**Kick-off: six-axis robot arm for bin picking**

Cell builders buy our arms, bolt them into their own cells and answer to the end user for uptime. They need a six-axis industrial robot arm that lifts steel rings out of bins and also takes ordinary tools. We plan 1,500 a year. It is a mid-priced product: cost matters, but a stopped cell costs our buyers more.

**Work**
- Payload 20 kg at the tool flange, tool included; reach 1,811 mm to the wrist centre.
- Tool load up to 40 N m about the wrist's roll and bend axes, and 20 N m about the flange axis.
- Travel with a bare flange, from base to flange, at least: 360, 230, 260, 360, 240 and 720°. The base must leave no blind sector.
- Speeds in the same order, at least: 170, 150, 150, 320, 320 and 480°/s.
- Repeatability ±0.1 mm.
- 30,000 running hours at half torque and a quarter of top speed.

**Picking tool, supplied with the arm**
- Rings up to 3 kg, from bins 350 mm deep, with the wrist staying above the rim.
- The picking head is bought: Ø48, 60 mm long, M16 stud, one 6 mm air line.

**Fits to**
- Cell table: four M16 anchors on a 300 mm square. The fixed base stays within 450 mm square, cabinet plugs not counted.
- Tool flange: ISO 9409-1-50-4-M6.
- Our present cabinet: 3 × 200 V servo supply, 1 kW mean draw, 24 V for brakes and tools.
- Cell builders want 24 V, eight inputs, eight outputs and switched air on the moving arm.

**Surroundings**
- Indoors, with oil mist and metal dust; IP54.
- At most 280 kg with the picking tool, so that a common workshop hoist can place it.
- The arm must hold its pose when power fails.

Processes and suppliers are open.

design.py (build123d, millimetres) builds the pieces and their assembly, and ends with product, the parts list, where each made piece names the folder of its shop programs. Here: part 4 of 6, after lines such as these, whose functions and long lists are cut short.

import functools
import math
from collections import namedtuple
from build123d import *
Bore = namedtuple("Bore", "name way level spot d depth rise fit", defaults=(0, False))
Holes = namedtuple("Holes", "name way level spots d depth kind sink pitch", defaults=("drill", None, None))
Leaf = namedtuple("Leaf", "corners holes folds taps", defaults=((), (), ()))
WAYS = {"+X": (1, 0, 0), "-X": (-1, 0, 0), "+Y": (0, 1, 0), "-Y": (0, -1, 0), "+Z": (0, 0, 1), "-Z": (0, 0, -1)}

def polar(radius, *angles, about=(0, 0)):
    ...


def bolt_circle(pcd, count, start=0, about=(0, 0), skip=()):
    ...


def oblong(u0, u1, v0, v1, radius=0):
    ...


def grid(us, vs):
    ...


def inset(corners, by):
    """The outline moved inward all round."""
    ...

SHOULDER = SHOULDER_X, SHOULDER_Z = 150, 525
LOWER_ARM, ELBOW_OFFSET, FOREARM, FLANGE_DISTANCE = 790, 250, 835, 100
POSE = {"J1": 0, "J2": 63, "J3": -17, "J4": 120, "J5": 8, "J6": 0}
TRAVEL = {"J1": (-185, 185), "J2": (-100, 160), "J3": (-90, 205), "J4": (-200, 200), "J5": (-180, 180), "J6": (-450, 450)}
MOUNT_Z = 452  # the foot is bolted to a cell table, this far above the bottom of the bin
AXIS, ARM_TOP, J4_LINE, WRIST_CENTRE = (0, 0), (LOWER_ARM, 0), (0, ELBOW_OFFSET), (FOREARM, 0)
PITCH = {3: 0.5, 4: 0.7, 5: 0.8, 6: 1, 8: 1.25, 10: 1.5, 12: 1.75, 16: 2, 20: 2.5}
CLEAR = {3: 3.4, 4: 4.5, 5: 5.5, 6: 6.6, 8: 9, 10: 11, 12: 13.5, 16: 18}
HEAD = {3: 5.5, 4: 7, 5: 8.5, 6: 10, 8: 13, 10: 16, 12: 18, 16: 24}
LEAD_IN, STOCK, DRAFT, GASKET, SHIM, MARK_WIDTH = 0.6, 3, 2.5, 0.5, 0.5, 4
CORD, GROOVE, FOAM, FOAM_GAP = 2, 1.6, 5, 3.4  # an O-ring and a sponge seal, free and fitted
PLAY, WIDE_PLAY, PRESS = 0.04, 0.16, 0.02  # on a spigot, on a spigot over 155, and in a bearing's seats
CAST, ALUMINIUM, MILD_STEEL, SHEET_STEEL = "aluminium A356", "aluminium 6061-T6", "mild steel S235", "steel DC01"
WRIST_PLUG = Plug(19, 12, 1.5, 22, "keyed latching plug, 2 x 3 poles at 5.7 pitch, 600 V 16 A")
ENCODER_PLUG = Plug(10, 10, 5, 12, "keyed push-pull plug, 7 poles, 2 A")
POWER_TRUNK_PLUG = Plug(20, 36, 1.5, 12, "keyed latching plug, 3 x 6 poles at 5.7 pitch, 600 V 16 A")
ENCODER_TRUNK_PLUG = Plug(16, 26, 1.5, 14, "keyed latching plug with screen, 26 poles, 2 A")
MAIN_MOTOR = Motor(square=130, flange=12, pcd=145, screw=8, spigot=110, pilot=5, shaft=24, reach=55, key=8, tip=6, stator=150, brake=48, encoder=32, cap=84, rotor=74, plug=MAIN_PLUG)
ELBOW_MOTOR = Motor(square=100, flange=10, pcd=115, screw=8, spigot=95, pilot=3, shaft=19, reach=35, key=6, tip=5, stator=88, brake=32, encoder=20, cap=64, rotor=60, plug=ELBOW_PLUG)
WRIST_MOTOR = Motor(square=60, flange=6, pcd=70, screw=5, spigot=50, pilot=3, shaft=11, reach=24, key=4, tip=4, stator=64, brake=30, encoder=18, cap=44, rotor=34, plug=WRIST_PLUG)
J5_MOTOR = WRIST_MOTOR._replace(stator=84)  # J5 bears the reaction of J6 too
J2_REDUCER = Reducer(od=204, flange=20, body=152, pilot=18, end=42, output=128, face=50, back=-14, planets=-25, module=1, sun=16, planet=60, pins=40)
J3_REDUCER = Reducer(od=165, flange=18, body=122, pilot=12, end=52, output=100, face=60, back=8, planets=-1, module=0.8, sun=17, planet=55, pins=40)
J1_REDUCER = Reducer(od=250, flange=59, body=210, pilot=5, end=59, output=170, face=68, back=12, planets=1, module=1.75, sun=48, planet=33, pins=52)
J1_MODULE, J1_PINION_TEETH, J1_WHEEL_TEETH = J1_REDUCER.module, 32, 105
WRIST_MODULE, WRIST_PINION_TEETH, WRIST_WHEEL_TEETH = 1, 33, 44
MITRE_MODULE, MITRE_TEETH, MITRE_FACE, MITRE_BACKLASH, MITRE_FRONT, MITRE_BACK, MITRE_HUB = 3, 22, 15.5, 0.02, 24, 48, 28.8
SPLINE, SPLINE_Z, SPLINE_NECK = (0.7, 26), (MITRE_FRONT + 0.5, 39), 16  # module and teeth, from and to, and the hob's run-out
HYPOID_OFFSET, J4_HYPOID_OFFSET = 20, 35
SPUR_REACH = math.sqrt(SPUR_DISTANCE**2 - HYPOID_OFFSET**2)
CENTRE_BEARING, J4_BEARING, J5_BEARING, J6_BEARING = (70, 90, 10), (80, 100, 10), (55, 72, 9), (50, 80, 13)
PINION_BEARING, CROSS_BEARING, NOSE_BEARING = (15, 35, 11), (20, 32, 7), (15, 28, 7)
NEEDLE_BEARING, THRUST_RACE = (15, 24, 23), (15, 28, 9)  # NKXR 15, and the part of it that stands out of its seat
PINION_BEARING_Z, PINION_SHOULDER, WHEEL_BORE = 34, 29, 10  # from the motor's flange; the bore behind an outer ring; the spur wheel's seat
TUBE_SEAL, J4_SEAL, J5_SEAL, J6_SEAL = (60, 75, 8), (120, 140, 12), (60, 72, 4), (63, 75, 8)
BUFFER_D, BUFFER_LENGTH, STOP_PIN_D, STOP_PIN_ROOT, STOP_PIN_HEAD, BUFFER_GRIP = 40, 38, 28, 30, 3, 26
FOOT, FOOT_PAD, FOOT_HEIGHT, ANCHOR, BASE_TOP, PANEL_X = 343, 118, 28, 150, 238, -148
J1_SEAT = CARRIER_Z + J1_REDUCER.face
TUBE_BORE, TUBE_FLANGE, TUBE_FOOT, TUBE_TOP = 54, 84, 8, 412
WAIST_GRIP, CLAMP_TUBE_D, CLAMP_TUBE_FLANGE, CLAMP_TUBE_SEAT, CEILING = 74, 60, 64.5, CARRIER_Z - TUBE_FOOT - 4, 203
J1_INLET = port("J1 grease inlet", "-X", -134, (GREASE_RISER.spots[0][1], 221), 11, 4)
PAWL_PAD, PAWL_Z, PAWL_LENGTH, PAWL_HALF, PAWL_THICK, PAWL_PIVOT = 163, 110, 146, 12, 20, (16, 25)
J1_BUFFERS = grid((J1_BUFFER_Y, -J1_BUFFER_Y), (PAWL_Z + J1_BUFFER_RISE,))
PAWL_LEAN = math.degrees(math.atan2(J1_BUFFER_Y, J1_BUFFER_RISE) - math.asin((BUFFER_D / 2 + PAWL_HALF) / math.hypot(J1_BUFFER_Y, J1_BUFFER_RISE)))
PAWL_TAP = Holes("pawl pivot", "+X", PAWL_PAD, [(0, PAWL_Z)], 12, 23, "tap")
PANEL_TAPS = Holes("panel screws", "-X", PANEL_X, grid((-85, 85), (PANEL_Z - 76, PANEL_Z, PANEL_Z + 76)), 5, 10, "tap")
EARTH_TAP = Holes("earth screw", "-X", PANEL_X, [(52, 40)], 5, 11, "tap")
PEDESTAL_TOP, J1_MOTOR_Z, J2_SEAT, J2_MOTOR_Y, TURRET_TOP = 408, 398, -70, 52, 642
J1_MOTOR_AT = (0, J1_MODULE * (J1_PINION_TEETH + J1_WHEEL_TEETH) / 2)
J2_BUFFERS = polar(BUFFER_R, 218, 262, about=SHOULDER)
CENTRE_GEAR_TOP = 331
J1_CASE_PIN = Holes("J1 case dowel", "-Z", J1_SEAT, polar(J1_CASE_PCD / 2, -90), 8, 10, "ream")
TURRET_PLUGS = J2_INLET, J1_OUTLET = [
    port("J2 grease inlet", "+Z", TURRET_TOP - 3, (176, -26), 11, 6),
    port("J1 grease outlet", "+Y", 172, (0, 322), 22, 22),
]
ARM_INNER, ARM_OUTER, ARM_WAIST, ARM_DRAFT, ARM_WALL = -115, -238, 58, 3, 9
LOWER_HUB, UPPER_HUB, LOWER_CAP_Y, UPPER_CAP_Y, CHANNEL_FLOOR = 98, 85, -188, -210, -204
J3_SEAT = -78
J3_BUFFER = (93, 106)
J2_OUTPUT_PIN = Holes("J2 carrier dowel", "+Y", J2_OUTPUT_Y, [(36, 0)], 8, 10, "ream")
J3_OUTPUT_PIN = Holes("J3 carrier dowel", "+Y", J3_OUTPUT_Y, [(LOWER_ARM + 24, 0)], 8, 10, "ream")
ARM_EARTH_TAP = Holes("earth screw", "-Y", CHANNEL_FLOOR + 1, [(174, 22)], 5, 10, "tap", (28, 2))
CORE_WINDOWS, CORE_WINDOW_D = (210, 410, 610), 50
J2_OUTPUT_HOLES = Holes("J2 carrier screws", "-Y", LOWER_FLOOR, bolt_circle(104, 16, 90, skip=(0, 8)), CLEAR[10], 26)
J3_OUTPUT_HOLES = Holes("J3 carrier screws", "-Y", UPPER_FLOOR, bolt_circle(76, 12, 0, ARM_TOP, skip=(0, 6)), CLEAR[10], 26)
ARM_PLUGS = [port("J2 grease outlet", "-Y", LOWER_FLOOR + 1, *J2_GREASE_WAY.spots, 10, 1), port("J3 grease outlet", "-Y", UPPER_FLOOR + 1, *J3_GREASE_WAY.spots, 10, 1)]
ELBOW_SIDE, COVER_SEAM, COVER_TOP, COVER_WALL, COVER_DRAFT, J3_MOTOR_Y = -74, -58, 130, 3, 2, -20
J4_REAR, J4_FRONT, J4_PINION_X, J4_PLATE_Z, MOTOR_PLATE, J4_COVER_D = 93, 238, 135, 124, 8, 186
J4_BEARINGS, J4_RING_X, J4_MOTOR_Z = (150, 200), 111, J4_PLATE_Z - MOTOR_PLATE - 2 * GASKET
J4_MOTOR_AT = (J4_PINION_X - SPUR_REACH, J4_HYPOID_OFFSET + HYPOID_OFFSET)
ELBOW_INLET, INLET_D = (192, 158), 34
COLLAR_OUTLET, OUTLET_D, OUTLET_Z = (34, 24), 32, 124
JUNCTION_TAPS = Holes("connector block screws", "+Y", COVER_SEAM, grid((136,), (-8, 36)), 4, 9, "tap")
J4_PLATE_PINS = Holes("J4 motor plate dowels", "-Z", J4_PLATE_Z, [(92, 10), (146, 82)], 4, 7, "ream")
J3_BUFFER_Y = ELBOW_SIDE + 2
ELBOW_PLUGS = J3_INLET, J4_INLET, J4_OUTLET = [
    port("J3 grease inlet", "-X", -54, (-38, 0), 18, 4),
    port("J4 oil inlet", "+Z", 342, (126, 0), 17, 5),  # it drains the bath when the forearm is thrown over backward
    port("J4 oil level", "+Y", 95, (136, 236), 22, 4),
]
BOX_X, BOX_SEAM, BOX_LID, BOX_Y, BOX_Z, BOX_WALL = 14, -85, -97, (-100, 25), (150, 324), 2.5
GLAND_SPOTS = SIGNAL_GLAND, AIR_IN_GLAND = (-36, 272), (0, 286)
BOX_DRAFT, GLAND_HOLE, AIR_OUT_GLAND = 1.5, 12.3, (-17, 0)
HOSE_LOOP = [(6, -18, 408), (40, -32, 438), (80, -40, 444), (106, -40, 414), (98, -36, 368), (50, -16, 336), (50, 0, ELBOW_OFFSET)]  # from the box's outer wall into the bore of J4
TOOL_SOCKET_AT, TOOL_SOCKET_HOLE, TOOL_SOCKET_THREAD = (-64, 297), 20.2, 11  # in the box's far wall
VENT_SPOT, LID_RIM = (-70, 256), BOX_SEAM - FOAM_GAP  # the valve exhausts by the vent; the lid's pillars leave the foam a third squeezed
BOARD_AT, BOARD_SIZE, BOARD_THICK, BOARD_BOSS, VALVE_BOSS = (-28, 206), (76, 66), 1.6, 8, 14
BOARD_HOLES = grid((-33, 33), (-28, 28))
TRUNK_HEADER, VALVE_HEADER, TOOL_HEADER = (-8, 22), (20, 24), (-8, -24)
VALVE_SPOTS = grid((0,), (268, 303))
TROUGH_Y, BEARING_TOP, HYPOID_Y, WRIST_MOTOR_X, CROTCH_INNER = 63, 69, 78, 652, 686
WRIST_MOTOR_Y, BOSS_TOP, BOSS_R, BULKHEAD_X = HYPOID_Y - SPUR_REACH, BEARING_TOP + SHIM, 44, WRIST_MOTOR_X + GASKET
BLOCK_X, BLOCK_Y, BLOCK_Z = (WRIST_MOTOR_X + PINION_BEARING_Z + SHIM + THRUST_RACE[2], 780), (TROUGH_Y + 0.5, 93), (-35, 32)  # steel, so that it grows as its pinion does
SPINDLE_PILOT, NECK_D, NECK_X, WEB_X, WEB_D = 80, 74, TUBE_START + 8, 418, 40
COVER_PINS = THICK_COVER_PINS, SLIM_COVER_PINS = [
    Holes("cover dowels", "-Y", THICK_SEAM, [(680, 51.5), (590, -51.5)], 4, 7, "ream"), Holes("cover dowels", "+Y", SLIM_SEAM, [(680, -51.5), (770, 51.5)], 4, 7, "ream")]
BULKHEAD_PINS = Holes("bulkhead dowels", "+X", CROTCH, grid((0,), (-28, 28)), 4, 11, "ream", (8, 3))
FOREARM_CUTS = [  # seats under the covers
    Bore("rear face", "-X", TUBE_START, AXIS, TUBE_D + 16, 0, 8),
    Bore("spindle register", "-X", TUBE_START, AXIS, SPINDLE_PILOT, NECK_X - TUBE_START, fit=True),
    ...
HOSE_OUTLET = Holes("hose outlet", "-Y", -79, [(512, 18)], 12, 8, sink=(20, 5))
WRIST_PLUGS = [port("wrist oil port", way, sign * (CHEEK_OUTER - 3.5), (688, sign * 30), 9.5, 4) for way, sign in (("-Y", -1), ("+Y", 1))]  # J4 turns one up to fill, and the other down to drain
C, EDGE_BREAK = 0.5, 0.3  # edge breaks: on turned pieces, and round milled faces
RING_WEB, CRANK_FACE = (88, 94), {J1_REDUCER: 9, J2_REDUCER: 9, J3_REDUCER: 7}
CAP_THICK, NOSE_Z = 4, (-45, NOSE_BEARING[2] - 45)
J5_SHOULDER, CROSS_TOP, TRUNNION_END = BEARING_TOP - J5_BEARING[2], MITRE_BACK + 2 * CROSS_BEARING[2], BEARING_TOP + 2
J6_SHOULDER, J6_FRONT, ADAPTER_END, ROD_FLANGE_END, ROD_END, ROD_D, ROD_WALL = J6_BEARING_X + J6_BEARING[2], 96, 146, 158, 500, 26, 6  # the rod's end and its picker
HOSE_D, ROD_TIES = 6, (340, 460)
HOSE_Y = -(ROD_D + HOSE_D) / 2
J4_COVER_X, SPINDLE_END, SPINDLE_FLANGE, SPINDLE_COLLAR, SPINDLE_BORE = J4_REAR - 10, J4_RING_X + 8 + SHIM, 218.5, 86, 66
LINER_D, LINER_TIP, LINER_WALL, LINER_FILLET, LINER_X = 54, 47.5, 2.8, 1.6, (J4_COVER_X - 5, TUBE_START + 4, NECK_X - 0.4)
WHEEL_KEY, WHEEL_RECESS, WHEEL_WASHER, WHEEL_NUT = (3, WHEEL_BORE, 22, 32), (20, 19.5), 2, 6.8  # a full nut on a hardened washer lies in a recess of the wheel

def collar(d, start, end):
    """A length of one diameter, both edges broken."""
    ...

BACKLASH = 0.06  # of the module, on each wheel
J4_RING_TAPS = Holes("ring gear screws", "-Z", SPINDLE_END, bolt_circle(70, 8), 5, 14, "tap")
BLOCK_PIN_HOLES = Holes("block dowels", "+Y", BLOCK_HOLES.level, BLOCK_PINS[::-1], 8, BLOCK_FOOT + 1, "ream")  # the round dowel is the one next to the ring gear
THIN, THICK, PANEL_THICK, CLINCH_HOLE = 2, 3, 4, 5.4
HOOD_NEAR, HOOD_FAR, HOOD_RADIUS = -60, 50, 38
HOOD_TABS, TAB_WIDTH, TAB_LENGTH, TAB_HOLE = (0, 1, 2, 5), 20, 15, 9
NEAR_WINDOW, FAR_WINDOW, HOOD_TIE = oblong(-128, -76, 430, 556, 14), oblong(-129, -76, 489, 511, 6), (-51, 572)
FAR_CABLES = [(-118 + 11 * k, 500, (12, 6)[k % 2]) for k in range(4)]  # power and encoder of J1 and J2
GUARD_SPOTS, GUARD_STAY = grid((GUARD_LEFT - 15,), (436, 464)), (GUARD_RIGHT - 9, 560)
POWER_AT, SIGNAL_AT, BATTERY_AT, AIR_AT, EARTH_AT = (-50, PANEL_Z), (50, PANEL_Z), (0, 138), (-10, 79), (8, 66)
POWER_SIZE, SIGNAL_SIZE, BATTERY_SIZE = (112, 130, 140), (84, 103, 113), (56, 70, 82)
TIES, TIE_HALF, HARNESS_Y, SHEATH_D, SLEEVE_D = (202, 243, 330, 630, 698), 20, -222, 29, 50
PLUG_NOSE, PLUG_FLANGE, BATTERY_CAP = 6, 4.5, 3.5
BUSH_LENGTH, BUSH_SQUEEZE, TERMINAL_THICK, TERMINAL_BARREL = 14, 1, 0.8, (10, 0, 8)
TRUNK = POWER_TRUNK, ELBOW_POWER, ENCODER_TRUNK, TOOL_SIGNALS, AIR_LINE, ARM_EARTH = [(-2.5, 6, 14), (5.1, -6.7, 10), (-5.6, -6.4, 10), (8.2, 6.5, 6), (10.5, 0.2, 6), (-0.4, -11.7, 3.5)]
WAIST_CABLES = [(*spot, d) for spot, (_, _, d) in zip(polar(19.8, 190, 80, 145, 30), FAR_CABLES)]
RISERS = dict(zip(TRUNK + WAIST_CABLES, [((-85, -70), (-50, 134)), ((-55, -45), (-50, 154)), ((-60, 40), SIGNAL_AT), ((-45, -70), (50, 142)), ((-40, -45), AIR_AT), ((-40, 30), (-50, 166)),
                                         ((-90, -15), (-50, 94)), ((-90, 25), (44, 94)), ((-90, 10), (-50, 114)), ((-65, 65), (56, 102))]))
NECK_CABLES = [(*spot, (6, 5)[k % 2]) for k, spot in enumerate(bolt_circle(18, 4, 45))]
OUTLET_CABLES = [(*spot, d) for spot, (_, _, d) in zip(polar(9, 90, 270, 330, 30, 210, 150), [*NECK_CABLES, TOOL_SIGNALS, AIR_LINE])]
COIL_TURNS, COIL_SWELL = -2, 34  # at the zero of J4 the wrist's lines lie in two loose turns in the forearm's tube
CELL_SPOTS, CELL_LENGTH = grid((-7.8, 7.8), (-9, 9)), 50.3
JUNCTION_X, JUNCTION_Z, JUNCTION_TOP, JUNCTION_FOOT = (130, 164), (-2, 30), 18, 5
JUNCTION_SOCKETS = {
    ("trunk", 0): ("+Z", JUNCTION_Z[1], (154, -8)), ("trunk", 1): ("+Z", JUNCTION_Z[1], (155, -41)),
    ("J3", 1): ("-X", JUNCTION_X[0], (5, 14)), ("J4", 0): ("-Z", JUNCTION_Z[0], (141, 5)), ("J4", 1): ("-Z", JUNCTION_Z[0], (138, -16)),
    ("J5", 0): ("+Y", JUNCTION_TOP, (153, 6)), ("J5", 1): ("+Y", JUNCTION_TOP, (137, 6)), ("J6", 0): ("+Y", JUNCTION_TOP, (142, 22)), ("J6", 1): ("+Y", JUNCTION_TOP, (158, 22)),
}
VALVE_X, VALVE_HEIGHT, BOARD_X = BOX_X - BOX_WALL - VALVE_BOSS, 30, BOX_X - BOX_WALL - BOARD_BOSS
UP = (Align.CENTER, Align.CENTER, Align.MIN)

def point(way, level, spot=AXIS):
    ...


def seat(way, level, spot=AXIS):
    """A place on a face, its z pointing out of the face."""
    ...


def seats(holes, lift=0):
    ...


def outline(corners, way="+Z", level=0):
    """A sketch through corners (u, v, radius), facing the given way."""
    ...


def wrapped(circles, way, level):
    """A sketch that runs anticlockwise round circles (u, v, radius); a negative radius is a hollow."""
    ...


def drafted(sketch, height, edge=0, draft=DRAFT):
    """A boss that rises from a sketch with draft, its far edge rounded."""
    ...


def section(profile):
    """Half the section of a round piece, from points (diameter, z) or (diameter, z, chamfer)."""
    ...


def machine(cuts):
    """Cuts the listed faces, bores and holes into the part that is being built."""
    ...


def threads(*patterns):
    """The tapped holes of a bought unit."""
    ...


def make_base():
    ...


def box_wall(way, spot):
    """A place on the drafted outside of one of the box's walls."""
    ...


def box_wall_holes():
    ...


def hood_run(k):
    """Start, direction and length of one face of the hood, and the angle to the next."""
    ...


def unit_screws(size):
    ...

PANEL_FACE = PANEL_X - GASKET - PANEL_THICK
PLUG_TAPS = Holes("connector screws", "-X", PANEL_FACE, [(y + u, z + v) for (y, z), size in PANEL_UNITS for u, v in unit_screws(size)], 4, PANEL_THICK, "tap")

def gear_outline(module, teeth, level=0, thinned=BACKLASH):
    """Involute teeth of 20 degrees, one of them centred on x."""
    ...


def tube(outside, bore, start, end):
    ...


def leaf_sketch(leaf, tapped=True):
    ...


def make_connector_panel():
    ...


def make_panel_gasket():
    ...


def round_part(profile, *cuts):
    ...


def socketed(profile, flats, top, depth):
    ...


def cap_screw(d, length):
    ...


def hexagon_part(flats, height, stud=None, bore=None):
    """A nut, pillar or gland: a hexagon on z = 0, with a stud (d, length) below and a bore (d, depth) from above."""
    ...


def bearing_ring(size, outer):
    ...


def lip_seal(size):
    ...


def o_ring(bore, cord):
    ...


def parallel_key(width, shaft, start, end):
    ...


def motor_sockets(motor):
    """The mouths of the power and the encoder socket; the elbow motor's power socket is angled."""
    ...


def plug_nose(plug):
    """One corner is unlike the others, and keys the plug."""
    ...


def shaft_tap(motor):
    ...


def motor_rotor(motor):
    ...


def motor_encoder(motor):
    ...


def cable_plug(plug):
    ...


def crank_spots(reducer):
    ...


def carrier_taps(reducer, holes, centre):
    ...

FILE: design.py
def hypoid_pinion(step, shoulder, head, start, end):
    shank = PINION_BEARING[0]
    with BuildPart() as pinion:
        revolve(section([(0, 10), (8, 10, C), (8, WHEEL_RECESS[1] + 1), (WHEEL_BORE, WHEEL_RECESS[1] + 1), (WHEEL_BORE, step), (shank, step, C), (shank, shoulder), *collar(25, shoulder, shoulder + 3),
                         (head - 0.4, shoulder + 3), (head - 0.4, start), (head, start), (head - 1, end, 1), (0, end)]), Axis.Z)
        add(parallel_key(*WHEEL_KEY), mode=Mode.SUBTRACT)
    return pinion.part


def make_j4_ring_gear():
    face = J4_PINION_X - 9.6
    return round_part([(150, J4_RING_X, 1), (150, face), (110, face), (104, SPINDLE_END - SHIM), (TUBE_SEAL[0] + PLAY, SPINDLE_END - SHIM, C), (TUBE_SEAL[0] + PLAY, J4_RING_X)],
                      Holes("screws", "-Z", J4_RING_X, J4_RING_TAPS.spots, CLEAR[5], 9))


def wrist_ring_gear(holes):
    face = HYPOID_Y + 6.6
    return round_part([(16, RING_WEB[0], C), (50, RING_WEB[0]), (54, face), (82, face), (82, RING_WEB[1], 1), (16, RING_WEB[1])], Holes("screws", "+Z", RING_WEB[1], holes.spots, CLEAR[6], 7))


def make_mitre_gear():
    """Spherical involute teeth of 20 degrees; the cone's apex lies on the origin."""
    pitch, cone = MITRE_MODULE * MITRE_TEETH / 2, math.pi / 4
    heel, base = pitch / math.sin(cone), math.asin(math.sin(cone) * math.cos(math.radians(20)))
    root, top = (cone + math.atan(height * MITRE_MODULE / heel) for height in (-1.25, 1))

    def roll(slant):
        return math.acos(math.cos(slant) / math.cos(base)) / math.sin(base) - math.acos(math.tan(base) / math.tan(slant)) if slant > base else 0

    def flank(slant, side):
        half = (math.pi / 2 - MITRE_BACKLASH / MITRE_MODULE / 2) / MITRE_TEETH + roll(cone) - roll(slant)
        return Vector(math.sin(slant) * math.cos(half), side * math.sin(slant) * math.sin(half), math.cos(slant)) * heel

    left, right = ([flank(slant, side) for slant in (root - 0.02, *(base + (top - base) * k / 8 for k in range(9)))] for side in (-1, 1))
    outward = Vector(math.sin(cone), 0, math.cos(cone))

    def tooth_section(distance):
        a, b = ([p * (distance / p.dot(outward)) for p in side] for side in (left, right))
        return Wire([Edge.make_line(*a[:2]), Edge.make_spline(a[1:]), Edge.make_line(a[-1], b[-1]), Edge.make_spline(b[:0:-1]), Edge.make_line(b[1], b[0]), Edge.make_line(b[0], a[0])])

    tooth = Solid.make_loft([tooth_section(heel), tooth_section(heel - MITRE_FACE)], True)
    toe, back = ((2 * distance * math.sin(root), distance * math.cos(root)) for distance in (heel - MITRE_FACE - 0.3, heel + 0.6))
    with BuildPart() as gear:
        revolve(section([(0, MITRE_FRONT), (36, MITRE_FRONT), toe, back, (56, 38), (MITRE_HUB, 38), (MITRE_HUB, MITRE_BACK - 1, 1), (24, MITRE_BACK - 1), (24, MITRE_BACK), (0, MITRE_BACK)]), Axis.Z)
        with PolarLocations(0, MITRE_TEETH):
            add(tooth)
        extrude(gear_outline(*SPLINE, MITRE_FRONT, BACKLASH + PRESS / SPLINE[0]), MITRE_BACK - MITRE_FRONT, (0, 0, 1), mode=Mode.SUBTRACT)
    return gear.part


def make_core_plug():
    rim = CORE_WINDOW_D + 0.1
    return round_part([(0, -9), (rim, -9, 1), (rim, -1), (CORE_WINDOW_D - 3, -1), (CORE_WINDOW_D - 3, -7.5), (0, -7.5)])


def make_buffer():
    return round_part([(BUFFER_D, 0), (BUFFER_D, BUFFER_LENGTH - STOP_PIN_HEAD, 1), (STOP_PIN_D - PLAY, BUFFER_LENGTH - STOP_PIN_HEAD), (STOP_PIN_D - PLAY, 0)])


def make_pawl_pivot():
    d, length = PAWL_PIVOT
    return socketed([(0, -18), (PAWL_TAP.d, -18, 0.6), (PAWL_TAP.d, 0), (d, 0), (d, length), (24, length), (24, length + 11, 1), (0, length + 11)], 8, length + 11, 6)


def make_port_plug():
    return socketed([(0, -8), (10, -8, 0.6), (10, 0), (14, 0), (14, 3, 0.3), (0, 3)], 5, 3, 5)


def unit_flange(size, level=0):
    return outline(oblong(-21.5, 21.5, -size[2] / 2, size[2] / 2, 4), "+Z", level)


def panel_unit(size, height, depth):
    """A flanged housing in the connector panel; a connector's has a locking lever at each end."""
    half = size[0] / 2
    with BuildPart() as unit:
        extrude(unit_flange(size), PLUG_FLANGE)
        extrude(outline(oblong(-17, 17, 0.5 - half, half - 0.5, 3), "-Z"), depth)
        if height:
            extrude(outline(oblong(-21, 21, -half - 4, half + 4, 5)), height)
            for end in (-1, 1):
                extrude(outline([(end * 14, 12, 3), (end * 26, 12, 3), (end * (half + 3), 26, 2), (end * (half + 3), height - 1, 2), (end * 14, 22, 3)], "+X", -28), 56)
            extrude(outline(oblong(-17, 17, -half, half, 3), "-Z", height), 12, mode=Mode.SUBTRACT)
        machine([Holes("screws", "+Z", PLUG_FLANGE, unit_screws(size), CLEAR[4], PLUG_FLANGE)])
    return unit.part


def make_battery_box():
    with BuildPart() as box:
        add(panel_unit(BATTERY_SIZE, 0, 52))
        with Locations(*[(u, v, PLUG_FLANGE) for u, v in CELL_SPOTS]):
            Hole(7.35, CELL_LENGTH)
    return box.part


def make_battery_cap():
    with BuildPart() as cap:
        add(drafted(unit_flange(BATTERY_SIZE, PLUG_FLANGE), BATTERY_CAP, 1))
        machine([Holes("screws", "+Z", PLUG_FLANGE + BATTERY_CAP, unit_screws(BATTERY_SIZE), CLEAR[4], BATTERY_CAP)])
    return cap.part


def make_connector_block():
    (x, low), (_, high) = JUNCTION_TAPS.spots
    with BuildPart() as block:
        extrude(outline(oblong(*JUNCTION_X, *JUNCTION_Z, 1), "+Y", COVER_SEAM), JUNCTION_TOP - COVER_SEAM)
        extrude(outline(oblong(x - 5, x + 5, low - 5, high + 5, 2), "+Y", COVER_SEAM), JUNCTION_FOOT)
        for (lead, which), mouth in JUNCTION_SOCKETS.items():
            kinds = (POWER_TRUNK_PLUG, ENCODER_TRUNK_PLUG) if lead == "trunk" else (WRIST_PLUG, ENCODER_PLUG)
            add(plug_nose(kinds[which]).moved(seat(*mouth)), mode=Mode.SUBTRACT)
        machine([Holes("screws", "+Y", COVER_SEAM + JUNCTION_FOOT, JUNCTION_TAPS.spots, CLEAR[4], JUNCTION_FOOT + 1)])
    return block.part


def make_tool_socket():
    with BuildPart() as body:
        add(hexagon_part(25, 4, (20, TOOL_SOCKET_THREAD)))
        revolve(section([(0, 4), (23, 4), (23, 10), *collar(26, 10, 22), (0, 22)]), Axis.Z)
    return body.part


def make_valve():
    with BuildPart() as valve:
        extrude(outline(oblong(-9, 9, 242, 308, 2), "-X", VALVE_X), VALVE_HEIGHT)
        machine([Holes("screws", "-X", VALVE_X - 3, VALVE_SPOTS, 3.2, 4, sink=(6.5, VALVE_HEIGHT))])
    return valve.part


def make_terminal_board():
    with BuildPart() as board:
        with BuildSketch():
            Rectangle(*BOARD_SIZE)
            with Locations(*BOARD_HOLES):
                Circle(1.6, mode=Mode.SUBTRACT)
        extrude(amount=BOARD_THICK)
    return board.part


def make_ring_terminal():
    with BuildPart() as terminal:
        extrude(wrapped([(0, 0, 5), (TERMINAL_BARREL[0], 0, 2.5)], "+Z", 0), TERMINAL_THICK)
        Hole(2.65)
        with Locations(TERMINAL_BARREL[:2]):
            Cylinder(2.25, TERMINAL_BARREL[2], align=UP)
    return terminal.part


def cable_bush(bore, holes):
    """A split rubber bush; its bore squeezes it onto the cables."""
    with BuildPart() as bush:
        Cylinder((bore + BUSH_SQUEEZE) / 2, BUSH_LENGTH, align=UP)
        for u, v, d in holes:
            with Locations((u, v)):
                Hole(d / 2)
    return bush.part


def window_grommet(window, holes):
    """Its lips lie on both faces of a side plate."""
    with BuildPart() as grommet:
        extrude(leaf_sketch(Leaf(window, holes)), THIN)
        for level in (-1.5, THIN):
            extrude(leaf_sketch(Leaf(inset(window, -1.5), holes)).moved(Pos(0, 0, level)), 1.5)
    return grommet.part


def make_harness_cushion():
    with BuildPart() as cushion:
        extrude(outline(oblong(ARM_OUTER, CHANNEL_FLOOR - 2, 0.6 - TIE_HALF, TIE_HALF - 0.6, 0.8), "+X", -10), 20)
        with Locations(seat("+X", 10, (HARNESS_Y, 0))):
            Hole(SHEATH_D / 2)
    return cushion.part


def cable_tie(plate):
    loop = oblong(ARM_OUTER - plate - 1.2, CHANNEL_FLOOR - 0.8, -TIE_HALF - 0.6, TIE_HALF + 0.6, 2)
    with BuildPart() as tie:
        extrude(outline(loop, "+X", -2.4), 4.8)
        extrude(outline(inset(loop, 1.2), "+X", -2.4), 4.8, mode=Mode.SUBTRACT)
    return tie.part


def make_hose_tie():
    with BuildPart() as tie:
        for band, mode in ((1.2, Mode.ADD), (0, Mode.SUBTRACT)):
            extrude(wrapped([(0, 0, ROD_D / 2 + band), (HOSE_Y, 0, HOSE_D / 2 + band)], "+Z", 0), 4.8, mode=mode)
    return tie.part


# ================================================================ where everything stands
HOME = Pos(0, 0, MOUNT_Z)
ARM = HOME * Pos(SHOULDER_X, 0, SHOULDER_Z) * Rot(0, POSE["J2"] - 90, 0)
ELBOW = ARM * Pos(LOWER_ARM, 0, 0) * Rot(0, 90 - POSE["J3"], 0)
FORE = ELBOW * Pos(0, 0, ELBOW_OFFSET) * Rot(POSE["J4"], 0, 0)
WRIST = FORE * Pos(FOREARM, 0, 0) * Rot(0, -POSE["J5"], 0)
CHEEKS = THICK_CHEEK, SLIM_CHEEK = FORE * Rot(180, 0, 0), FORE
J1_AXIS, J2_AXIS, J3_AXIS = HOME * seat("-Z", J1_SEAT), HOME * seat("-Y", J2_SEAT, SHOULDER), ELBOW * seat("-Y", J3_SEAT)
J2_OUTPUT, J3_OUTPUT = ARM * seat("-Y", J2_SEAT), ARM * seat("-Y", J3_SEAT, ARM_TOP)
J4_AXIS, SPINDLE, TOOL = ELBOW * seat("+X", 0, J4_LINE), FORE * seat("+X", 0), WRIST * seat("+X", 0)
TRUNNIONS = J5_SIDE, J6_SIDE = WRIST * seat("-Y", 0), WRIST * seat("+Y", 0)
CROSS = J6_SIDE * Rot(0, 0, 180 / MITRE_TEETH)
PAWL = HOME * seat("+X", PAWL_PAD, *PAWL_TAP.spots) * Rot(0, 0, 90 - PAWL_LEAN)
DRIVE = {
    "J1": HOME * seat("-Z", J1_MOTOR_Z, J1_MOTOR_AT), "J2": HOME * seat("-Y", J2_MOTOR_Y, SHOULDER), "J3": ELBOW * seat("-Y", J3_MOTOR_Y + GASKET), "J4": ELBOW * seat("+Z", J4_MOTOR_Z, J4_MOTOR_AT),
    "J5": THICK_CHEEK * seat("+X", WRIST_MOTOR_X, (WRIST_MOTOR_Y, 0)), "J6": SLIM_CHEEK * seat("+X", WRIST_MOTOR_X, (WRIST_MOTOR_Y, 0)),
}
STATOR = {axis: place * Rot(0, 0, {"J1": 180, "J2": 180}.get(axis, 0)) for axis, place in DRIVE.items()}
MOTOR = {"J1": MAIN_MOTOR, "J2": MAIN_MOTOR, "J3": ELBOW_MOTOR, "J4": WRIST_MOTOR, "J5": J5_MOTOR, "J6": WRIST_MOTOR}
CARRIED_BY = {"J1": "turret", "J2": "turret", "J3": "elbow", "J4": "elbow", "J5": "forearm", "J6": "forearm"}
MAIN_AXES, WRIST_AXES = ("J1", "J2"), ("J4", "J5", "J6")
BLOCK_SOCKETS = {lead: seat(*mouth) for lead, mouth in JUNCTION_SOCKETS.items()}
J1_RATIO, J2_RATIO, J3_RATIO = (1 + r.pins * r.planet / r.sun for r in (J1_REDUCER, J2_REDUCER, J3_REDUCER))


def meshing(driver, driver_teeth, place, teeth):
    """The place of a wheel on a parallel axis, turned so that its teeth mesh with the driver's."""
    x, y, z = (driver.inverse() * place).position
    toward = math.degrees(math.atan2(y, x))
    return driver * Pos(x, y, z) * Rot(0, 0, toward + 180 + (180 + toward * driver_teeth) / teeth)


def cranks(axis, reducer, carrier, sun):
    return [(f"{axis} crank {k}", meshing(sun, reducer.sun, carrier * Pos(*spot), reducer.planet)) for k, spot in enumerate(crank_spots(reducer), 1)]


ROTOR = {**DRIVE, "J1": meshing(J1_AXIS, J1_WHEEL_TEETH, DRIVE["J1"], J1_PINION_TEETH)}
PINION = {axis: meshing(DRIVE[axis], WRIST_PINION_TEETH, DRIVE[axis] * Pos(SPUR_REACH, -HYPOID_OFFSET), WRIST_WHEEL_TEETH) for axis in WRIST_AXES}
CRANKS = {"J1": cranks("J1", J1_REDUCER, J1_AXIS, J1_AXIS), "J2": cranks("J2", J2_REDUCER, J2_OUTPUT, DRIVE["J2"]), "J3": cranks("J3", J3_REDUCER, J3_OUTPUT, DRIVE["J3"])}
FLIP = Rot(180, 0, 0)


def up(z):
    return Pos(0, 0, z)


def on(body, *places):
    return [(body, place) for place in places]


def over(body, frame, holes, lift=0):
    return on(body, *(frame * place for place in seats(holes, lift)))


def stators(axes, shift=Location()):
    return [(CARRIED_BY[a], STATOR[a] * shift) for a in axes]


def rotors(axes, z=0):
    return [(f"{a} rotor", ROTOR[a] * up(z)) for a in axes]


def pinions(axes, z=0):
    return [(f"{a} pinion", PINION[a] * up(z)) for a in axes]


def motor_screws(axes):
    return [(CARRIED_BY[a], DRIVE[a] * seat("-Z", -MOTOR[a].flange, spot)) for a in axes for spot in bolt_circle(MOTOR[a].pcd, 4, 45)]


def motor_plugs(axes, which):
    """Both ends of the power (0) or the encoder lead (1) of each axis: on its motor, and on the connector block if it passes there."""
    return [(CARRIED_BY[a], STATOR[a] * motor_sockets(MOTOR[a])[which]) for a in axes] + [("elbow", ELBOW * BLOCK_SOCKETS[a, which]) for a in axes if (a, which) in BLOCK_SOCKETS]


def pinion_bearings(body):
    return on(body, *(PINION["J4"] * up(PINION_BEARING_Z + z) for z in (0, PINION_BEARING[2])))


def needle_bearings(outer):
    ends = up(BLOCK_X[0] - WRIST_MOTOR_X - THRUST_RACE[2]), up(BLOCK_X[1] - WRIST_MOTOR_X + THRUST_RACE[2]) * FLIP
    return [("forearm" if outer else f"{a} pinion", PINION[a] * end) for a in WRIST_AXES[1:] for end in ends]


def raised(places, z):
    return [(body, place * up(z)) for body, place in places]


def flipped(places, z):
    return [(body, place * FLIP) for body, place in raised(places, z)]


def dowel_seats(body, frame, holes):
    """The places of a round dowel and of its diamond pin, whose x lies along the line between them."""
    first, second = seats(holes)
    return on(body, frame * first), on(body, frame * Plane(second.position, second.position - first.position, WAYS[holes.way]).location)


# ================================================================ the parts list
YELLOW, GREY, BLACK_PAINT, BLACKENED = "#e6d21e paint", "#a3a8a6 plastic", "#1e1e1c paint", "blackened steel"
MOTOR_NAME = {
    MAIN_MOTOR: "AC servo motor 200 V 3 kW, 9.55 N m rated, 28.6 N m peak, 4200 rpm at most, flange 130, keyed and sealed shaft, with brake 20 N m and absolute encoder",
    ELBOW_MOTOR: "AC servo motor 200 V 1.4 kW, 4.45 N m rated, 13.4 N m peak, 4000 rpm at most, flange 100, keyed and sealed shaft, with brake 8 N m and absolute encoder",
    WRIST_MOTOR: "AC servo motor 200 V 400 W, 1.27 N m rated, 3.8 N m peak, 5000 rpm at most, flange 60, keyed and sealed shaft, with brake 1.3 N m and absolute encoder",
    J5_MOTOR: "AC servo motor 200 V 600 W, 1.91 N m rated, 5.7 N m peak, 5000 rpm at most, flange 60, keyed and sealed shaft, with brake 1.9 N m and absolute encoder",
}
REDUCER_NAME = {
    "J1": "hollow cycloidal reducer RV-100C, 36.75:1, with its main bearings and the lower bearing of the centre gear",
    "J2": "cycloidal reducer 151:1, 1230 N m rated, 2870 N m peak, with its main bearings", "J3": "cycloidal reducer 130:1, 470 N m rated, 1170 N m peak, with its main bearings",
    "J4": "hypoid reducer set 60:1, lapped ring 150 and keyed pinion", "J5": "hypoid reducer set 60:1, lapped ring 82 and keyed pinion", "J6": "hypoid reducer set 40:1, lapped ring 82 and keyed pinion",
}
BEARING_NAME = {
    CENTRE_BEARING: "ball bearing 6814, 70 x 90 x 10", J4_BEARING: "angular-contact ball bearing 71816 AC of a matched pair, 80 x 100 x 10", J5_BEARING: "ball bearing 6811, 55 x 72 x 9", NOSE_BEARING: "ball bearing 6902, 15 x 28 x 7",
    J6_BEARING: "crossed-roller bearing RB5013, 50 x 80 x 13", PINION_BEARING: "angular-contact ball bearing 7202 B of a matched pair, 15 x 35 x 11",
    CROSS_BEARING: "angular-contact ball bearing 71804 of a matched pair, 20 x 32 x 7", NEEDLE_BEARING: "needle and thrust-roller bearing NKXR 15, 15 x 24 x 23, thrust race 28",
}
PIECES, COPIES = {}, {}


def lot(name, shape, places, **entry):
    """Enters a piece in the parts list, and gives its copies; places: (body, location)."""
    PIECES[name] = entry
    COPIES[name] = [(f"{name}-{k}", body, place) for k, (body, place) in enumerate(places, 1)]
    return [place * shape for _, place in places]


def made(name, shape, places, material, finish):
    return lot(name, shape, places, folder=name.lower().replace(" ", "_"), material=material, finish=finish)


def bought(name, shape, places, text, finish="steel", material="steel", **more):
    return lot(name, shape, places, bought=text, finish=finish, material=material, **more)


def screws(name, d, length, places, finish=BLACKENED):
    return lot(name, cap_screw(d, length), places, bought=f"ISO4762 M{d}x{length}", finish=finish)


def rings(name, size, places):
    return bought(name, bearing_ring(size, "outer" in name), places, BEARING_NAME[size])


def seals(name, size, places):
    return bought(name, lip_seal(size), places, "rotary shaft lip seal {} x {} x {} NBR".format(*size), "black rubber", "rubber NBR")


def o_rings(name, bore, places):
    return lot(name, o_ring(bore, CORD), places, bought=f"ORING {bore}x{CORD}", material="rubber NBR")


def washers(name, outside, screw, thickness, places):
    return bought(name, tube(outside, CLEAR[screw], 0, thickness), places, f"shaft end washer {CLEAR[screw]} x {outside} x {thickness}")


def shims(name, bore, outside, places, taps=None):
    """A shim comes twice as thick as it is drawn, so peeling sets it either way."""
    holes = [Holes("screws", "+Z", SHIM, taps.spots, CLEAR[taps.d], 1)] if taps else []
    shape = round_part([(outside, 0), (outside, SHIM), (bore + 0.2, SHIM), (bore + 0.2, 0)], *holes)
    return bought(name, shape, places, f"peelable shim ring {bore} x {outside} x {2 * SHIM:g}, peeled to fit" + ", punched for its screws" * bool(taps))


def bushes(name, bore, holes, places):
    return bought(name, cable_bush(bore, holes), places, f"split rubber cable bush for a bore of {bore}", "black rubber", "rubber NBR")


def gaskets(name, shape, places):
    return made(name, shape, places, "card", "dark grey card")


def thread(male, d, start, end, pitch=None):
    return {"male": male, "d": d, "pitch": pitch or PITCH[d], "from": [0, 0, start], "to": [0, 0, end]}


def pillars(name, length, stud, places, d=5):
    return bought(name, hexagon_part(max(HEAD[d], 10), length, (d, stud), (d, 15)), places, f"hexagon spacer pillar M{d}, {length:g} long, male and female", "zinc steel",
                  threads=[thread(True, d, 0, -stud), thread(False, d, length, length - 15)])


def motor_part(name, part, axes, grams):
    motor = MOTOR[axes[0]]
    if part is motor_rotor:
        return bought(name, part(motor), rotors(axes), MOTOR_NAME[motor], grams=grams, threads=threads(shaft_tap(motor)))
    return bought(name, part(motor), stators(axes), MOTOR_NAME[motor], "#b4231e plastic" if part is motor_encoder else BLACK_PAINT, grams=grams)


def plugs(name, plug, places):
    return bought(name, cable_plug(plug), places, plug.text, "black plastic", "PA6")


def copies(*names):
    """The copies that the names stand for: all of a piece, or the one that is numbered."""
    return [c for name in names for c in COPIES.get(name) or [c for c in COPIES[name.rpartition("-")[0]] if c[0] == name]]


def some(name, *numbers):
    return [f"{name}-{k}" for k in numbers]


def join(kind, name, *hosts):
    """Each copy of a piece is joined to its host; copies are shared out evenly among the hosts."""
    guests, hosts = copies(name), copies(*hosts)
    return [[guest[0], hosts[k * len(hosts) // len(guests)][0], kind] for k, guest in enumerate(guests)]


def heading(place, way="+Z"):
    return [round(v, 6) + 0.0 for v in (place * Pos(*WAYS[way])).position - place.position]


def put(*names, way="+Z", travel=80):
    """Steps that bring copies in from one side of their own frames."""
    steps = {}
    for name, _, place in copies(*names):
        steps.setdefault(tuple(heading(place, way)), []).append(name)
    return [{"put": names, "from": list(side), "travel": travel} for side, names in steps.items()]


def each(*names, **how):
    return [step for name in names for step in put(name, **how)]


def bearing(name, *numbers, **how):
    return [step for k in numbers for step in put(f"{name} outer ring-{k}", f"{name} inner ring-{k}", **how)]


def unit(name, steps, place, way="+Z", travel=150):
    """Steps on the bench, and the step that brings the result in."""
    return [{"group": name, "steps": steps}, {"put": ["@" + name], "from": heading(place, way), "travel": travel}]


def steer(name, place, *moves):
    """A step of several straight moves, counted from the piece's place outward."""
    return {"put": [name], "path": [list((place * Pos(*move)).position - place.position) for move in moves]}


def hinge(name, parent, child, place, way="+Z"):
    limits = {"range": [end - POSE[name] for end in TRAVEL[name]]} if name in TRAVEL else {}
    return {"name": name, "type": "hinge", "on": parent, "moves": child, "at": list(place.position), "axis": heading(place, way), **limits}

def inspected(cuts, *rounds, track=None, faces=()):
    """Registers and the seats of seals and pins are held to H7, bearing seats to grade 6, pairs of dowels to 0.04 (0.06 on the long forearm) and bolt circles to 0.2.
    rounds: turned or ground fits (d, z, grade); track: of a lip seal; faces: (x, y, z, plus or minus)."""
    def within(cut, spot):
        return list(point(cut.way, cut.level, spot) - Vector(WAYS[cut.way]) * 2)

    def fit(cut):
        if "bearing seat" in cut.name:
            return {"size": "JS6" if cut.d % 1 else "H6", "position": 0.06 if "J5" in cut.name else 0.05, "ra": 0.8}
        return {"size": "H7", "position": 0.05 if cut.name == "motor register" or "trunnion" in cut.name or "J6" in cut.name else 0.12}

    patterns = [cut for cut in cuts if isinstance(cut, Holes) and cut.depth]
    return {"general": "ISO 2768-mK", "features": [
        *({"at": within(cut, cut.spot), "d": cut.d, **fit(cut)} for cut in cuts if isinstance(cut, Bore) and cut.fit and ("register" in cut.name or "seat" in cut.name)),
        *({"at": [0, 0, z], "d": d, "size": size, "ra": 0.8} for d, z, size in rounds),
        *({"at": [0, 0, (start + end) / 2], "d": d, "size": "h7", "ra": 0.4} for d, start, end in filter(None, [track])),
        *({"at": at, "place": band} for *at, band in faces),
        *({"at": within(cut, spot), "d": cut.d, "size": "H7", "position": 0.1 if "cover" in cut.name else 0.06 if cuts is FOREARM_CUTS else 0.04} for cut in patterns if cut.kind == "ream" and len(cut.spots) == 2 for spot in cut.spots),
        *({"at": within(cut, spot), "position": 0.2} for cut in patterns if len(cut.spots) > 7 for spot in cut.spots)]}


def motor_unit(axis, size, k, pinion, *fixings):
    parts = [f"{size} motor {part}-{k}" for part in ("stator", "rotor", "brake", "encoder")]
    return unit(f"{axis} motor", [*put(*parts), *each(pinion, *fixings)], DRIVE[axis], "-Z", 130)


def wrist_motor_unit(axis, size, k):
    n = WRIST_AXES.index(axis) + 1
    return motor_unit(axis, size, k, f"Wrist motor pinion-{n}", f"Wrist pinion washer-{n}", f"Wrist pinion screw with thread lock-{n}", f"Wrist motor gasket-{n}")


def pinion_wheel(k):
    return each(f"Wrist spur wheel-{k}", f"Pinion washer-{k}", f"Pinion nut with thread lock-{k}", way="-Z")


def block_unit(axis, k):
    steps = [*put(f"Pinion block-{k}"), *bearing("Needle bearing", 2 * k - 1, 2 * k, way="-Z"), *put(f"Pinion shim-{2 * k + 1}", way="-Z"), *put(f"{axis} hypoid pinion", travel=150),
             *put(f"Pinion shim-{2 * k}", way="-Z"), *put(f"Wheel key-{k + 1}", way="+X"), *pinion_wheel(k + 1)]
    return [{"group": f"{axis} pinion block", "steps": steps}, steer(f"@{axis} pinion block", CHEEKS[k - 1], (0, SPUR_REACH / 12, -HYPOID_OFFSET / 12), (0, 60, 0))]


def stop_units(*numbers):
    """Each buffer is pushed onto its pin, and the pin is screwed into its seat."""
    return [step for k in numbers for step in [*unit(f"stop {k}", each(f"Stop pin-{k}", f"Stop buffer-{k}", way="-Z"), copies(f"Stop pin-{k}")[0][2], travel=80), *put(f"Buffer screw-{k}")]]


# ================================================================ harness
def via(body, frame, *points):
    return [(body, (frame * Pos(*p)).position) for p in points]


def laid(corners, radius):
    """Stations (body, point, direction) along straight runs between corners, which are rounded."""
    runs = [b - a for (_, a), (_, b) in zip(corners, corners[1:])]
    wanted = [0, *(radius * math.tan(math.radians(a.get_angle(b)) / 2) + 0.01 for a, b in zip(runs, runs[1:])), 0]
    stations = []
    for k, run in enumerate(runs):
        (first, a), (second, b), way, share = corners[k], corners[k + 1], run.normalized(), wanted[k] + wanted[k + 1]
        if run.length > share + 8:
            stations += [(first, a + way * wanted[k], way), (second, b - way * wanted[k + 1], way)]
        else:
            stations.append((first, a + run * (wanted[k] / share), way))
    return [s for k, s in enumerate(stations) if not k or (s[1] - stations[k - 1][1]).length > 1]


def strand(stations, offset):
    """One cable of a bundle, which keeps its place beside the centre line."""
    across, moved, last = stations[0][2].cross(Vector(0, 1, 0)).normalized(), [], stations[0][2]
    for body, spot, way in stations:
        across, last = (across - (last + way) * (across.dot(way) / (1 + last.dot(way)))).normalized(), way
        moved.append((body, spot + across * offset[0] + way.cross(across) * offset[1], way))
    return moved


def onward(stations, corners, radius, lead=None):
    body, spot, way = stations[-1]
    return stations[:-1] + laid([(body, spot), (body, spot + way * (lead or radius)), *corners], radius)


def backward(stations):
    return [(body, spot, -way) for body, spot, way in stations[::-1]]


def cable(d, stations, finish="black rubber"):
    return {"d": d, "finish": finish, "through": [[body, [round(v, 2) for v in spot], [round(v, 4) for v in way]] for body, spot, way in stations]}


def plug_end(axis, which, lead):
    length = (MOTOR[axis].plug, ENCODER_PLUG)[which].length
    return via(CARRIED_BY[axis], STATOR[axis] * motor_sockets(MOTOR[axis])[which], (0, 0, length + lead), (0, 0, length))


def block_end(name, which, plug, lead):
    return via("elbow", ELBOW * BLOCK_SOCKETS[name, which], (0, 0, plug.length + lead), (0, 0, plug.length))


def from_panel(stations, line, radius, depth=16):
    """A line drops out of the waist bush, rises again beside it, and enters its connector."""
    (rise_at, spot), low = RISERS[line], WAIST_GRIP - radius
    slant = max(low + 2 * radius - spot[1], 0)
    return backward(onward(backward(stations), via("base", HOME, (*rise_at, low), (rise_at[0] - slant, *spot), (PANEL_FACE + depth, *spot)), radius))


def coiled(y, z):
    """A line from the mouth of the J4 liner to the bush in the forearm's web, by way of a loose coil that takes up the twist."""
    start, end = NECK_X + 12, WEB_X

    def at(t):
        angle = math.degrees(math.atan2(z, y)) + (360 * COIL_TURNS + POSE["J4"]) * t * t * (3 - 2 * t)
        return (ELBOW * Pos(start + (end - start) * t, *polar(math.hypot(y, z) + COIL_SWELL * math.sin(math.pi * t) ** 2, angle, about=J4_LINE)[0])).position

    along = Vector(heading(ELBOW, "+X"))
    return [("elbow", at(0) - along * (start - LINER_X[0]), along), *(("forearm", at(k / 20), (at(k / 20 + 1e-4) - at(k / 20 - 1e-4)).normalized()) for k in range(21)),
            ("forearm", at(1) + along * BUSH_LENGTH, along)]


WAIST = [*via("base", HOME, (0, 0, WAIST_GRIP), (0, 0, WAIST_GRIP + BUSH_LENGTH)), *via("turret", HOME, (0, 0, TUBE_TOP + 10))]
SHOULDER_LOOP = [*via("turret", HOME, (-104, -98, 438), (-103, -165, 378), (-66, -222, 308), (56, -228, 272), (142, -236, 332), (184, -242, 420)), *via("arm", ARM, (46, -243, -50), (115, -238, -8), (163, -234, 0))]
ELBOW_LOOP = [*via("arm", ARM, (748, -238, 8), (812, -256, 28), (890, -252, -26)), *via("elbow", ELBOW, (100, -190, 202), (198, -182, 238), *((ELBOW_INLET[0], y, ELBOW_INLET[1]) for y in (-144, -92)))]
CHANNEL = via("arm", ARM, (185, HARNESS_Y, 0), (715, HARNESS_Y, 0))
SLEEVES = [laid(loop, 140) for loop in (SHOULDER_LOOP, ELBOW_LOOP)]


def trunk_line():
    beside = HOOD_NEAR + THIN + HARNESS_Y - ARM_OUTER
    arch = via("turret", HOME, (0, 0, 440), (0, beside, 502), (0, beside, HOOD_TIE[1]), (2 * HOOD_TIE[0], beside, HOOD_TIE[1]), (2 * HOOD_TIE[0], beside, 502))
    return laid([*WAIST, *arch, *SHOULDER_LOOP, *CHANNEL, *ELBOW_LOOP, *via("elbow", ELBOW, (ELBOW_INLET[0], -4, ELBOW_INLET[1]), (ELBOW_INLET[0] - 6, -4, 109))], 50)


def nearest(stations, spot):
    return min(range(len(stations)), key=lambda k: (stations[k][1] - spot).length)


def on_trunk(place):
    """A place on the trunk's line, turned as its strands lie there."""
    trunk = trunk_line()
    k = nearest(trunk, place.position)
    return Plane(place.position, strand(trunk, (1, 0))[k][1] - trunk[k][1], trunk[k][2]).location


def lacing(body, spot, way, setback):
    """A cord that is tied round the end of a sleeve."""
    place, radius = Plane(spot + way * setback, z_dir=way).location, SLEEVE_D / 2 + 0.5
    turn = [place * Rot(0, 0, angle) * Pos(radius, 0) for angle in range(0, 361, 60)]
    return cable(2.5, [(body, p.position, p.y_axis.direction) for p in turn], "#e8e4c8 plastic")


def harness():
    trunk = trunk_line()
    cables = [cable(d, line, "#77787a fabric") for d, line in (*((SLEEVE_D, line) for line in SLEEVES), (SHEATH_D, laid([SHOULDER_LOOP[-1], *CHANNEL, ELBOW_LOOP[0]], 90)), (TUBE_BORE - 2, laid(WAIST[1:], 90)))]
    for line, end, radius, lead in ((POWER_TRUNK, block_end("trunk", 0, POWER_TRUNK_PLUG, 23), 43, 20), (ELBOW_POWER, plug_end("J3", 0, 120), 32, 6),
                                    (ENCODER_TRUNK, block_end("trunk", 1, ENCODER_TRUNK_PLUG, 24), 32, 24)):
        cables.append(cable(line[2], onward(from_panel(strand(trunk, line), line, radius), end, radius, lead)))

    def outlet(k, x):
        """The way of a line from over the connector block to the bush in the collar, and out of it."""
        u, v, _ = OUTLET_CABLES[k]
        (across, along), level, y = (COLLAR_OUTLET[0] + u, COLLAR_OUTLET[1] + v), 88 + math.copysign(4, v), 110 - u
        return [(x, y, level), (across, y, level), (across, along, level), (across, along, 184)]

    board_pad, valve_pad, tool_pad = ((BOARD_X - BOARD_THICK, BOARD_AT[0] + u, BOARD_AT[1] + v) for u, v in (TRUNK_HEADER, VALVE_HEADER, TOOL_HEADER))
    cables.append(cable(6, onward(from_panel(strand(trunk, TOOL_SIGNALS), TOOL_SIGNALS, 24), via(
        "elbow", ELBOW, *outlet(4, 178), (26, SIGNAL_GLAND[0], 196), (64, SIGNAL_GLAND[0], 222), (64, *SIGNAL_GLAND), (-34, *SIGNAL_GLAND), (-34, *board_pad[1:]), board_pad), 21)))
    cables.append(cable(6, onward(from_panel(strand(trunk, AIR_LINE), AIR_LINE, 24, 8), via(
        "elbow", ELBOW, *outlet(5, 186), (70, 36, 230), (70, 36, AIR_IN_GLAND[1] - 16), (70, *AIR_IN_GLAND), (VALVE_X, *AIR_IN_GLAND)), 21)))
    # the cables of J1 and J2 leave the hood by the grommet in its far side
    to_motor = {("J1", 0): [(-118, 100, 500), (-118, 295, 518)], ("J1", 1): [(-107, 120, 500), (-96, 220, 612)], ("J2", 0): [(-96, 130, 500), (-96, 230, 400), (60, 230, 350)], ("J2", 1): [(-85, 180, 500), (-80, 266, 425)]}
    for k, ((axis, which), corners) in enumerate(to_motor.items()):
        (u, v, d), (x, level, _) = WAIST_CABLES[k], FAR_CABLES[k]
        rising = from_panel([(body, spot + Vector(u, v, 0), Vector(0, 0, 1)) for body, spot in WAIST], WAIST_CABLES[k], (37, 24)[which])
        top = 628 - 16 * k
        cables.append(cable(d, onward(rising, [*via("turret", HOME, (u, v, top), (x, 14, top), (x, 14, level), *corners), *plug_end(axis, which, 40)], 37)))
    # branches from the connector block in the elbow
    def branch(axis, which, lead=0):
        return block_end(axis, which, (WRIST_PLUG, ENCODER_PLUG)[which], lead)[not lead:][::-1]
    cables += [
        cable(5, laid([*branch("J3", 1, 57), *via("elbow", ELBOW, (61, 110, 14), (61, 110, 76)), *plug_end("J3", 1, 26)], 18)),
        cable(6, laid([*branch("J4", 0, 20), *plug_end("J4", 0, 81)], 19)),
        cable(5, laid([*branch("J4", 1, 20), *plug_end("J4", 1, 25)], 18)),
    ]
    for k, (axis, which) in enumerate(grid(WRIST_AXES[1:], (0, 1))):
        start = BLOCK_SOCKETS[axis, which].position
        (y, z, d), way = NECK_CABLES[k], outlet(k, start.X)
        x = 52 - 0.7 * z
        rising = laid([*branch(axis, which), *via("elbow", ELBOW, (*way[0][:2], start.Z), *way, (x, y, 215), (x, y, ELBOW_OFFSET + z), (LINER_X[0] + 10, y, ELBOW_OFFSET + z))], 20)
        cables.append(cable(d, rising[:-1] + onward(coiled(y, z)[1:], plug_end(axis, which, (58, 24)[which]), 20)))
    x, z = TOOL_SOCKET_AT
    cables.append(cable(7, laid([*via("elbow", ELBOW, tool_pad, (x, *tool_pad[1:]), (x, tool_pad[1], z)), *via("elbow", ELBOW * box_wall("+Y", TOOL_SOCKET_AT), (0, 0, -TOOL_SOCKET_THREAD))], 24)))
    cables.append(cable(3, laid(via("elbow", ELBOW, valve_pad, (-56, *valve_pad[1:]), (-56, *AIR_IN_GLAND), (VALVE_X - VALVE_HEIGHT, *AIR_IN_GLAND)), 12)))
    # the picker's hose loops past the wrist; with it fitted, the cell's program uses only part of the travel of J5 and J6
    (x, z), = HOSE_OUTLET.spots
    inside = onward(coiled(0, 0), via("forearm", FORE, (x - 40, 0, z), (x, 0, z), (x, HOSE_OUTLET.level - 4, z)), 24)
    outside = laid([inside[-1][:2], *via("forearm", FORE, (x, -112, z), (650, -194, z)),
                    *via("flange", WRIST, (10, -188, 0), (140, -84, 0), (262, HOSE_Y, 0), (ROD_END - 30, HOSE_Y, 0), (ROD_END + 14, HOSE_Y, 0))], 260)
    loop = laid([*via("elbow", ELBOW * box_wall("+Z", AIR_OUT_GLAND), (0, 0, -14), (0, 0, 40)), *via("elbow", ELBOW, *HOSE_LOOP, (LINER_X[0], *J4_LINE))], 28)
    cables.append(cable(HOSE_D, [*loop[:-1], *inside, *outside[1:]]))

    def link(d, start, end, x):
        return cable(d, laid(via("base", HOME, start, (x, *start[1:]), (x, *end[1:]), end), 4 * d), "green plastic" if d > 3 else "red plastic")
    side, _, barrel = TERMINAL_BARREL
    panel_earth, base_earth, (x, z) = ((u + side, v) for u, v in (EARTH_AT, *EARTH_TAP.spots, *ARM_EARTH_TAP.spots))
    bond = from_panel(strand(trunk, ARM_EARTH)[:nearest(trunk, SHOULDER_LOOP[-2][1])], ARM_EARTH, 16)
    cables += [
        link(3, (PANEL_FACE + 52, *BATTERY_AT), (PANEL_FACE + 16, SIGNAL_AT[0] - 10, SIGNAL_AT[1] + 32), PANEL_FACE + 72),
        link(3.5, (PANEL_FACE + 16, POWER_AT[0], POWER_AT[1] - 36), (PANEL_FACE + PANEL_THICK + barrel, *panel_earth), PANEL_FACE + 34),
        link(3.5, (PANEL_FACE - barrel, *panel_earth), (PANEL_X - barrel, *base_earth), PANEL_FACE - 24),
        cable(ARM_EARTH[2], onward(bond, via("arm", ARM, (x - 24, -229, z - 4), (x, -229, z), (x, ARM_EARTH_TAP.level - barrel, z)), 12), "green plastic"),
        *(lacing(*end, setback) for end, setback in zip((SLEEVES[0][0], SLEEVES[0][-1], SLEEVES[1][0], SLEEVES[1][-1]), (32, -14, 14, -9))),
    ]
    return cables


if __name__ == "__main__":
    panel_seats = [HOME * seat("-X", PANEL_FACE, spot) for spot in (POWER_AT, SIGNAL_AT, BATTERY_AT, AIR_AT, EARTH_AT)]
    hood_seats = [HOME * Plane(point("+Y", y, tuple(start + way * (length / 2))), (0, 1, 0), (way.Y, 0, -way.X)).location
                  for start, way, length, _ in map(hood_run, HOOD_TABS) for y in (HOOD_NEAR + 2 * THIN + TAB_HOLE, HOOD_FAR - 2 * THIN - TAB_HOLE)]
    lower_cap, upper_cap = ARM * seat("-Y", LOWER_CAP_Y), ARM * seat("-Y", UPPER_CAP_Y, ARM_TOP)
    gland_seats = on("elbow", *(ELBOW * seat("+X", BOX_X + THICK, spot) for spot in (*GLAND_SPOTS, VENT_SPOT)))
    hose_gland, tool_socket = (on("elbow", ELBOW * place) for place, _ in box_wall_holes())
    earth_seats = [panel_seats[4], panel_seats[4] * up(-PANEL_THICK) * FLIP, HOME * seats(EARTH_TAP)[0]]
    stay_seat, hood_tie = HOME * seat("+Y", HOOD_NEAR + THIN, GUARD_STAY), HOME * Pos(HOOD_TIE[0], HOOD_NEAR + THIN - ARM_OUTER, HOOD_TIE[1])
    centre_seat = HOME * up(CENTRE_GEAR_TOP)
    j5_seats = [side * up(J5_SHOULDER) for side in TRUNNIONS]
    retainer_seats = on("forearm", *(cheek * Pos(FOREARM, 0, 0) for cheek in CHEEKS))
    cross_seats = [CROSS * up(z) for z in (MITRE_BACK, CROSS_TOP - CROSS_BEARING[2])]
    mitres = [("J6 cross shaft", CROSS), ("flange", TOOL)]
    shaft_ends = [(body, place * up(z) * FLIP) for (body, place), z in zip(mitres, (NOSE_Z[0], MITRE_FRONT))]
    j2_taps, j3_taps = carrier_taps(J2_REDUCER, J2_OUTPUT_HOLES, AXIS), carrier_taps(J3_REDUCER, J3_OUTPUT_HOLES, ARM_TOP)
    stop_places = [*on("turret", *(HOME * seat("-Y", J2_SEAT, spot) for spot in J2_BUFFERS)), ("elbow", ELBOW * seat("-Y", J3_BUFFER_Y, J3_BUFFER)), *on("base", *(HOME * seat("+X", PAWL_PAD, spot) for spot in J1_BUFFERS))]
    port_places = [p for body, frame, ports in (("base", HOME, [J1_INLET]), ("turret", HOME, TURRET_PLUGS), ("arm", ARM, ARM_PLUGS), ("elbow", ELBOW, ELBOW_PLUGS), ("forearm", FORE, WRIST_PLUGS)) for holes in ports for p in over(body, frame, holes)]
    reducer_pins = [("turret", HOME * seats(J1_CASE_PIN)[0] * Rot(0, 0, 90)), *over("arm", ARM, J2_OUTPUT_PIN), *over("arm", ARM, J3_OUTPUT_PIN)]
    # a round dowel and a diamond pin each locate the J4 motor plate, the bulkhead, the cheek covers and the pinion blocks
    plate_pins = [raised(plate, -6) + flipped(bulkhead, -4) + raised(thick + slim, -6)
                  for plate, bulkhead, thick, slim in zip(dowel_seats("elbow", ELBOW, J4_PLATE_PINS), *(dowel_seats("forearm", FORE, holes) for holes in (BULKHEAD_PINS, *COVER_PINS)))]
    block_pins = [flipped(thick + slim, 0.5) for thick, slim in zip(*(dowel_seats("forearm", cheek, BLOCK_PIN_HOLES) for cheek in CHEEKS))]
    j4_shank = PINION_BEARING_Z + SHIM, PINION_BEARING_Z + 2 * PINION_BEARING[2] + SHIM
    wrist_shank = PINION_BEARING_Z, BLOCK_X[1] - WRIST_MOTOR_X + THRUST_RACE[2] + SHIM

    assembly = Compound(children=[
        *made("Base", make_base(), on("base", HOME), "cast iron", BLACK_PAINT),  # Base
        *gaskets("Panel gasket", make_panel_gasket(), on("base", HOME)),  # Panel gasket
        *made("Connector panel", make_connector_panel(), on("base", HOME), MILD_STEEL, BLACK_PAINT),  # Connector panel
        *screws("Panel screw", 5, 12, over("base", HOME, PANEL_TAPS, GASKET + PANEL_THICK)),  # Panel screw
        *bought("Power connector", panel_unit(POWER_SIZE, 34, 16), on("base", panel_seats[0]), "keyed heavy-duty panel connector size 24B with two levers and six modules, 500 V: 6 poles 70 A, 3 poles 40 A, 20 poles 16 A, and earth", "grey paint", "aluminium", grams=460),  # Power connector
        *bought("Signal connector", panel_unit(SIGNAL_SIZE, 34, 16), on("base", panel_seats[1]), "keyed heavy-duty panel connector size 16B with two levers, 72 poles, 250 V 10 A", "grey paint", "aluminium", grams=280),  # Signal connector
        *screws("Connector screw", 4, 8, over("base", HOME, PLUG_TAPS, PLUG_FLANGE)[:8]),  # Connector screw
        *bought("Battery box", make_battery_box(), on("base", panel_seats[2]), "panel battery holder for 4 AA cells, 6 V, with contacts, 0.5 A resettable fuse and cap", "black plastic", "ABS", grams=50),  # Battery box
        *bought("Battery cap", make_battery_cap(), on("base", panel_seats[2]), "cap with bridging contacts for the battery holder", "black plastic", "ABS"),  # Battery cap
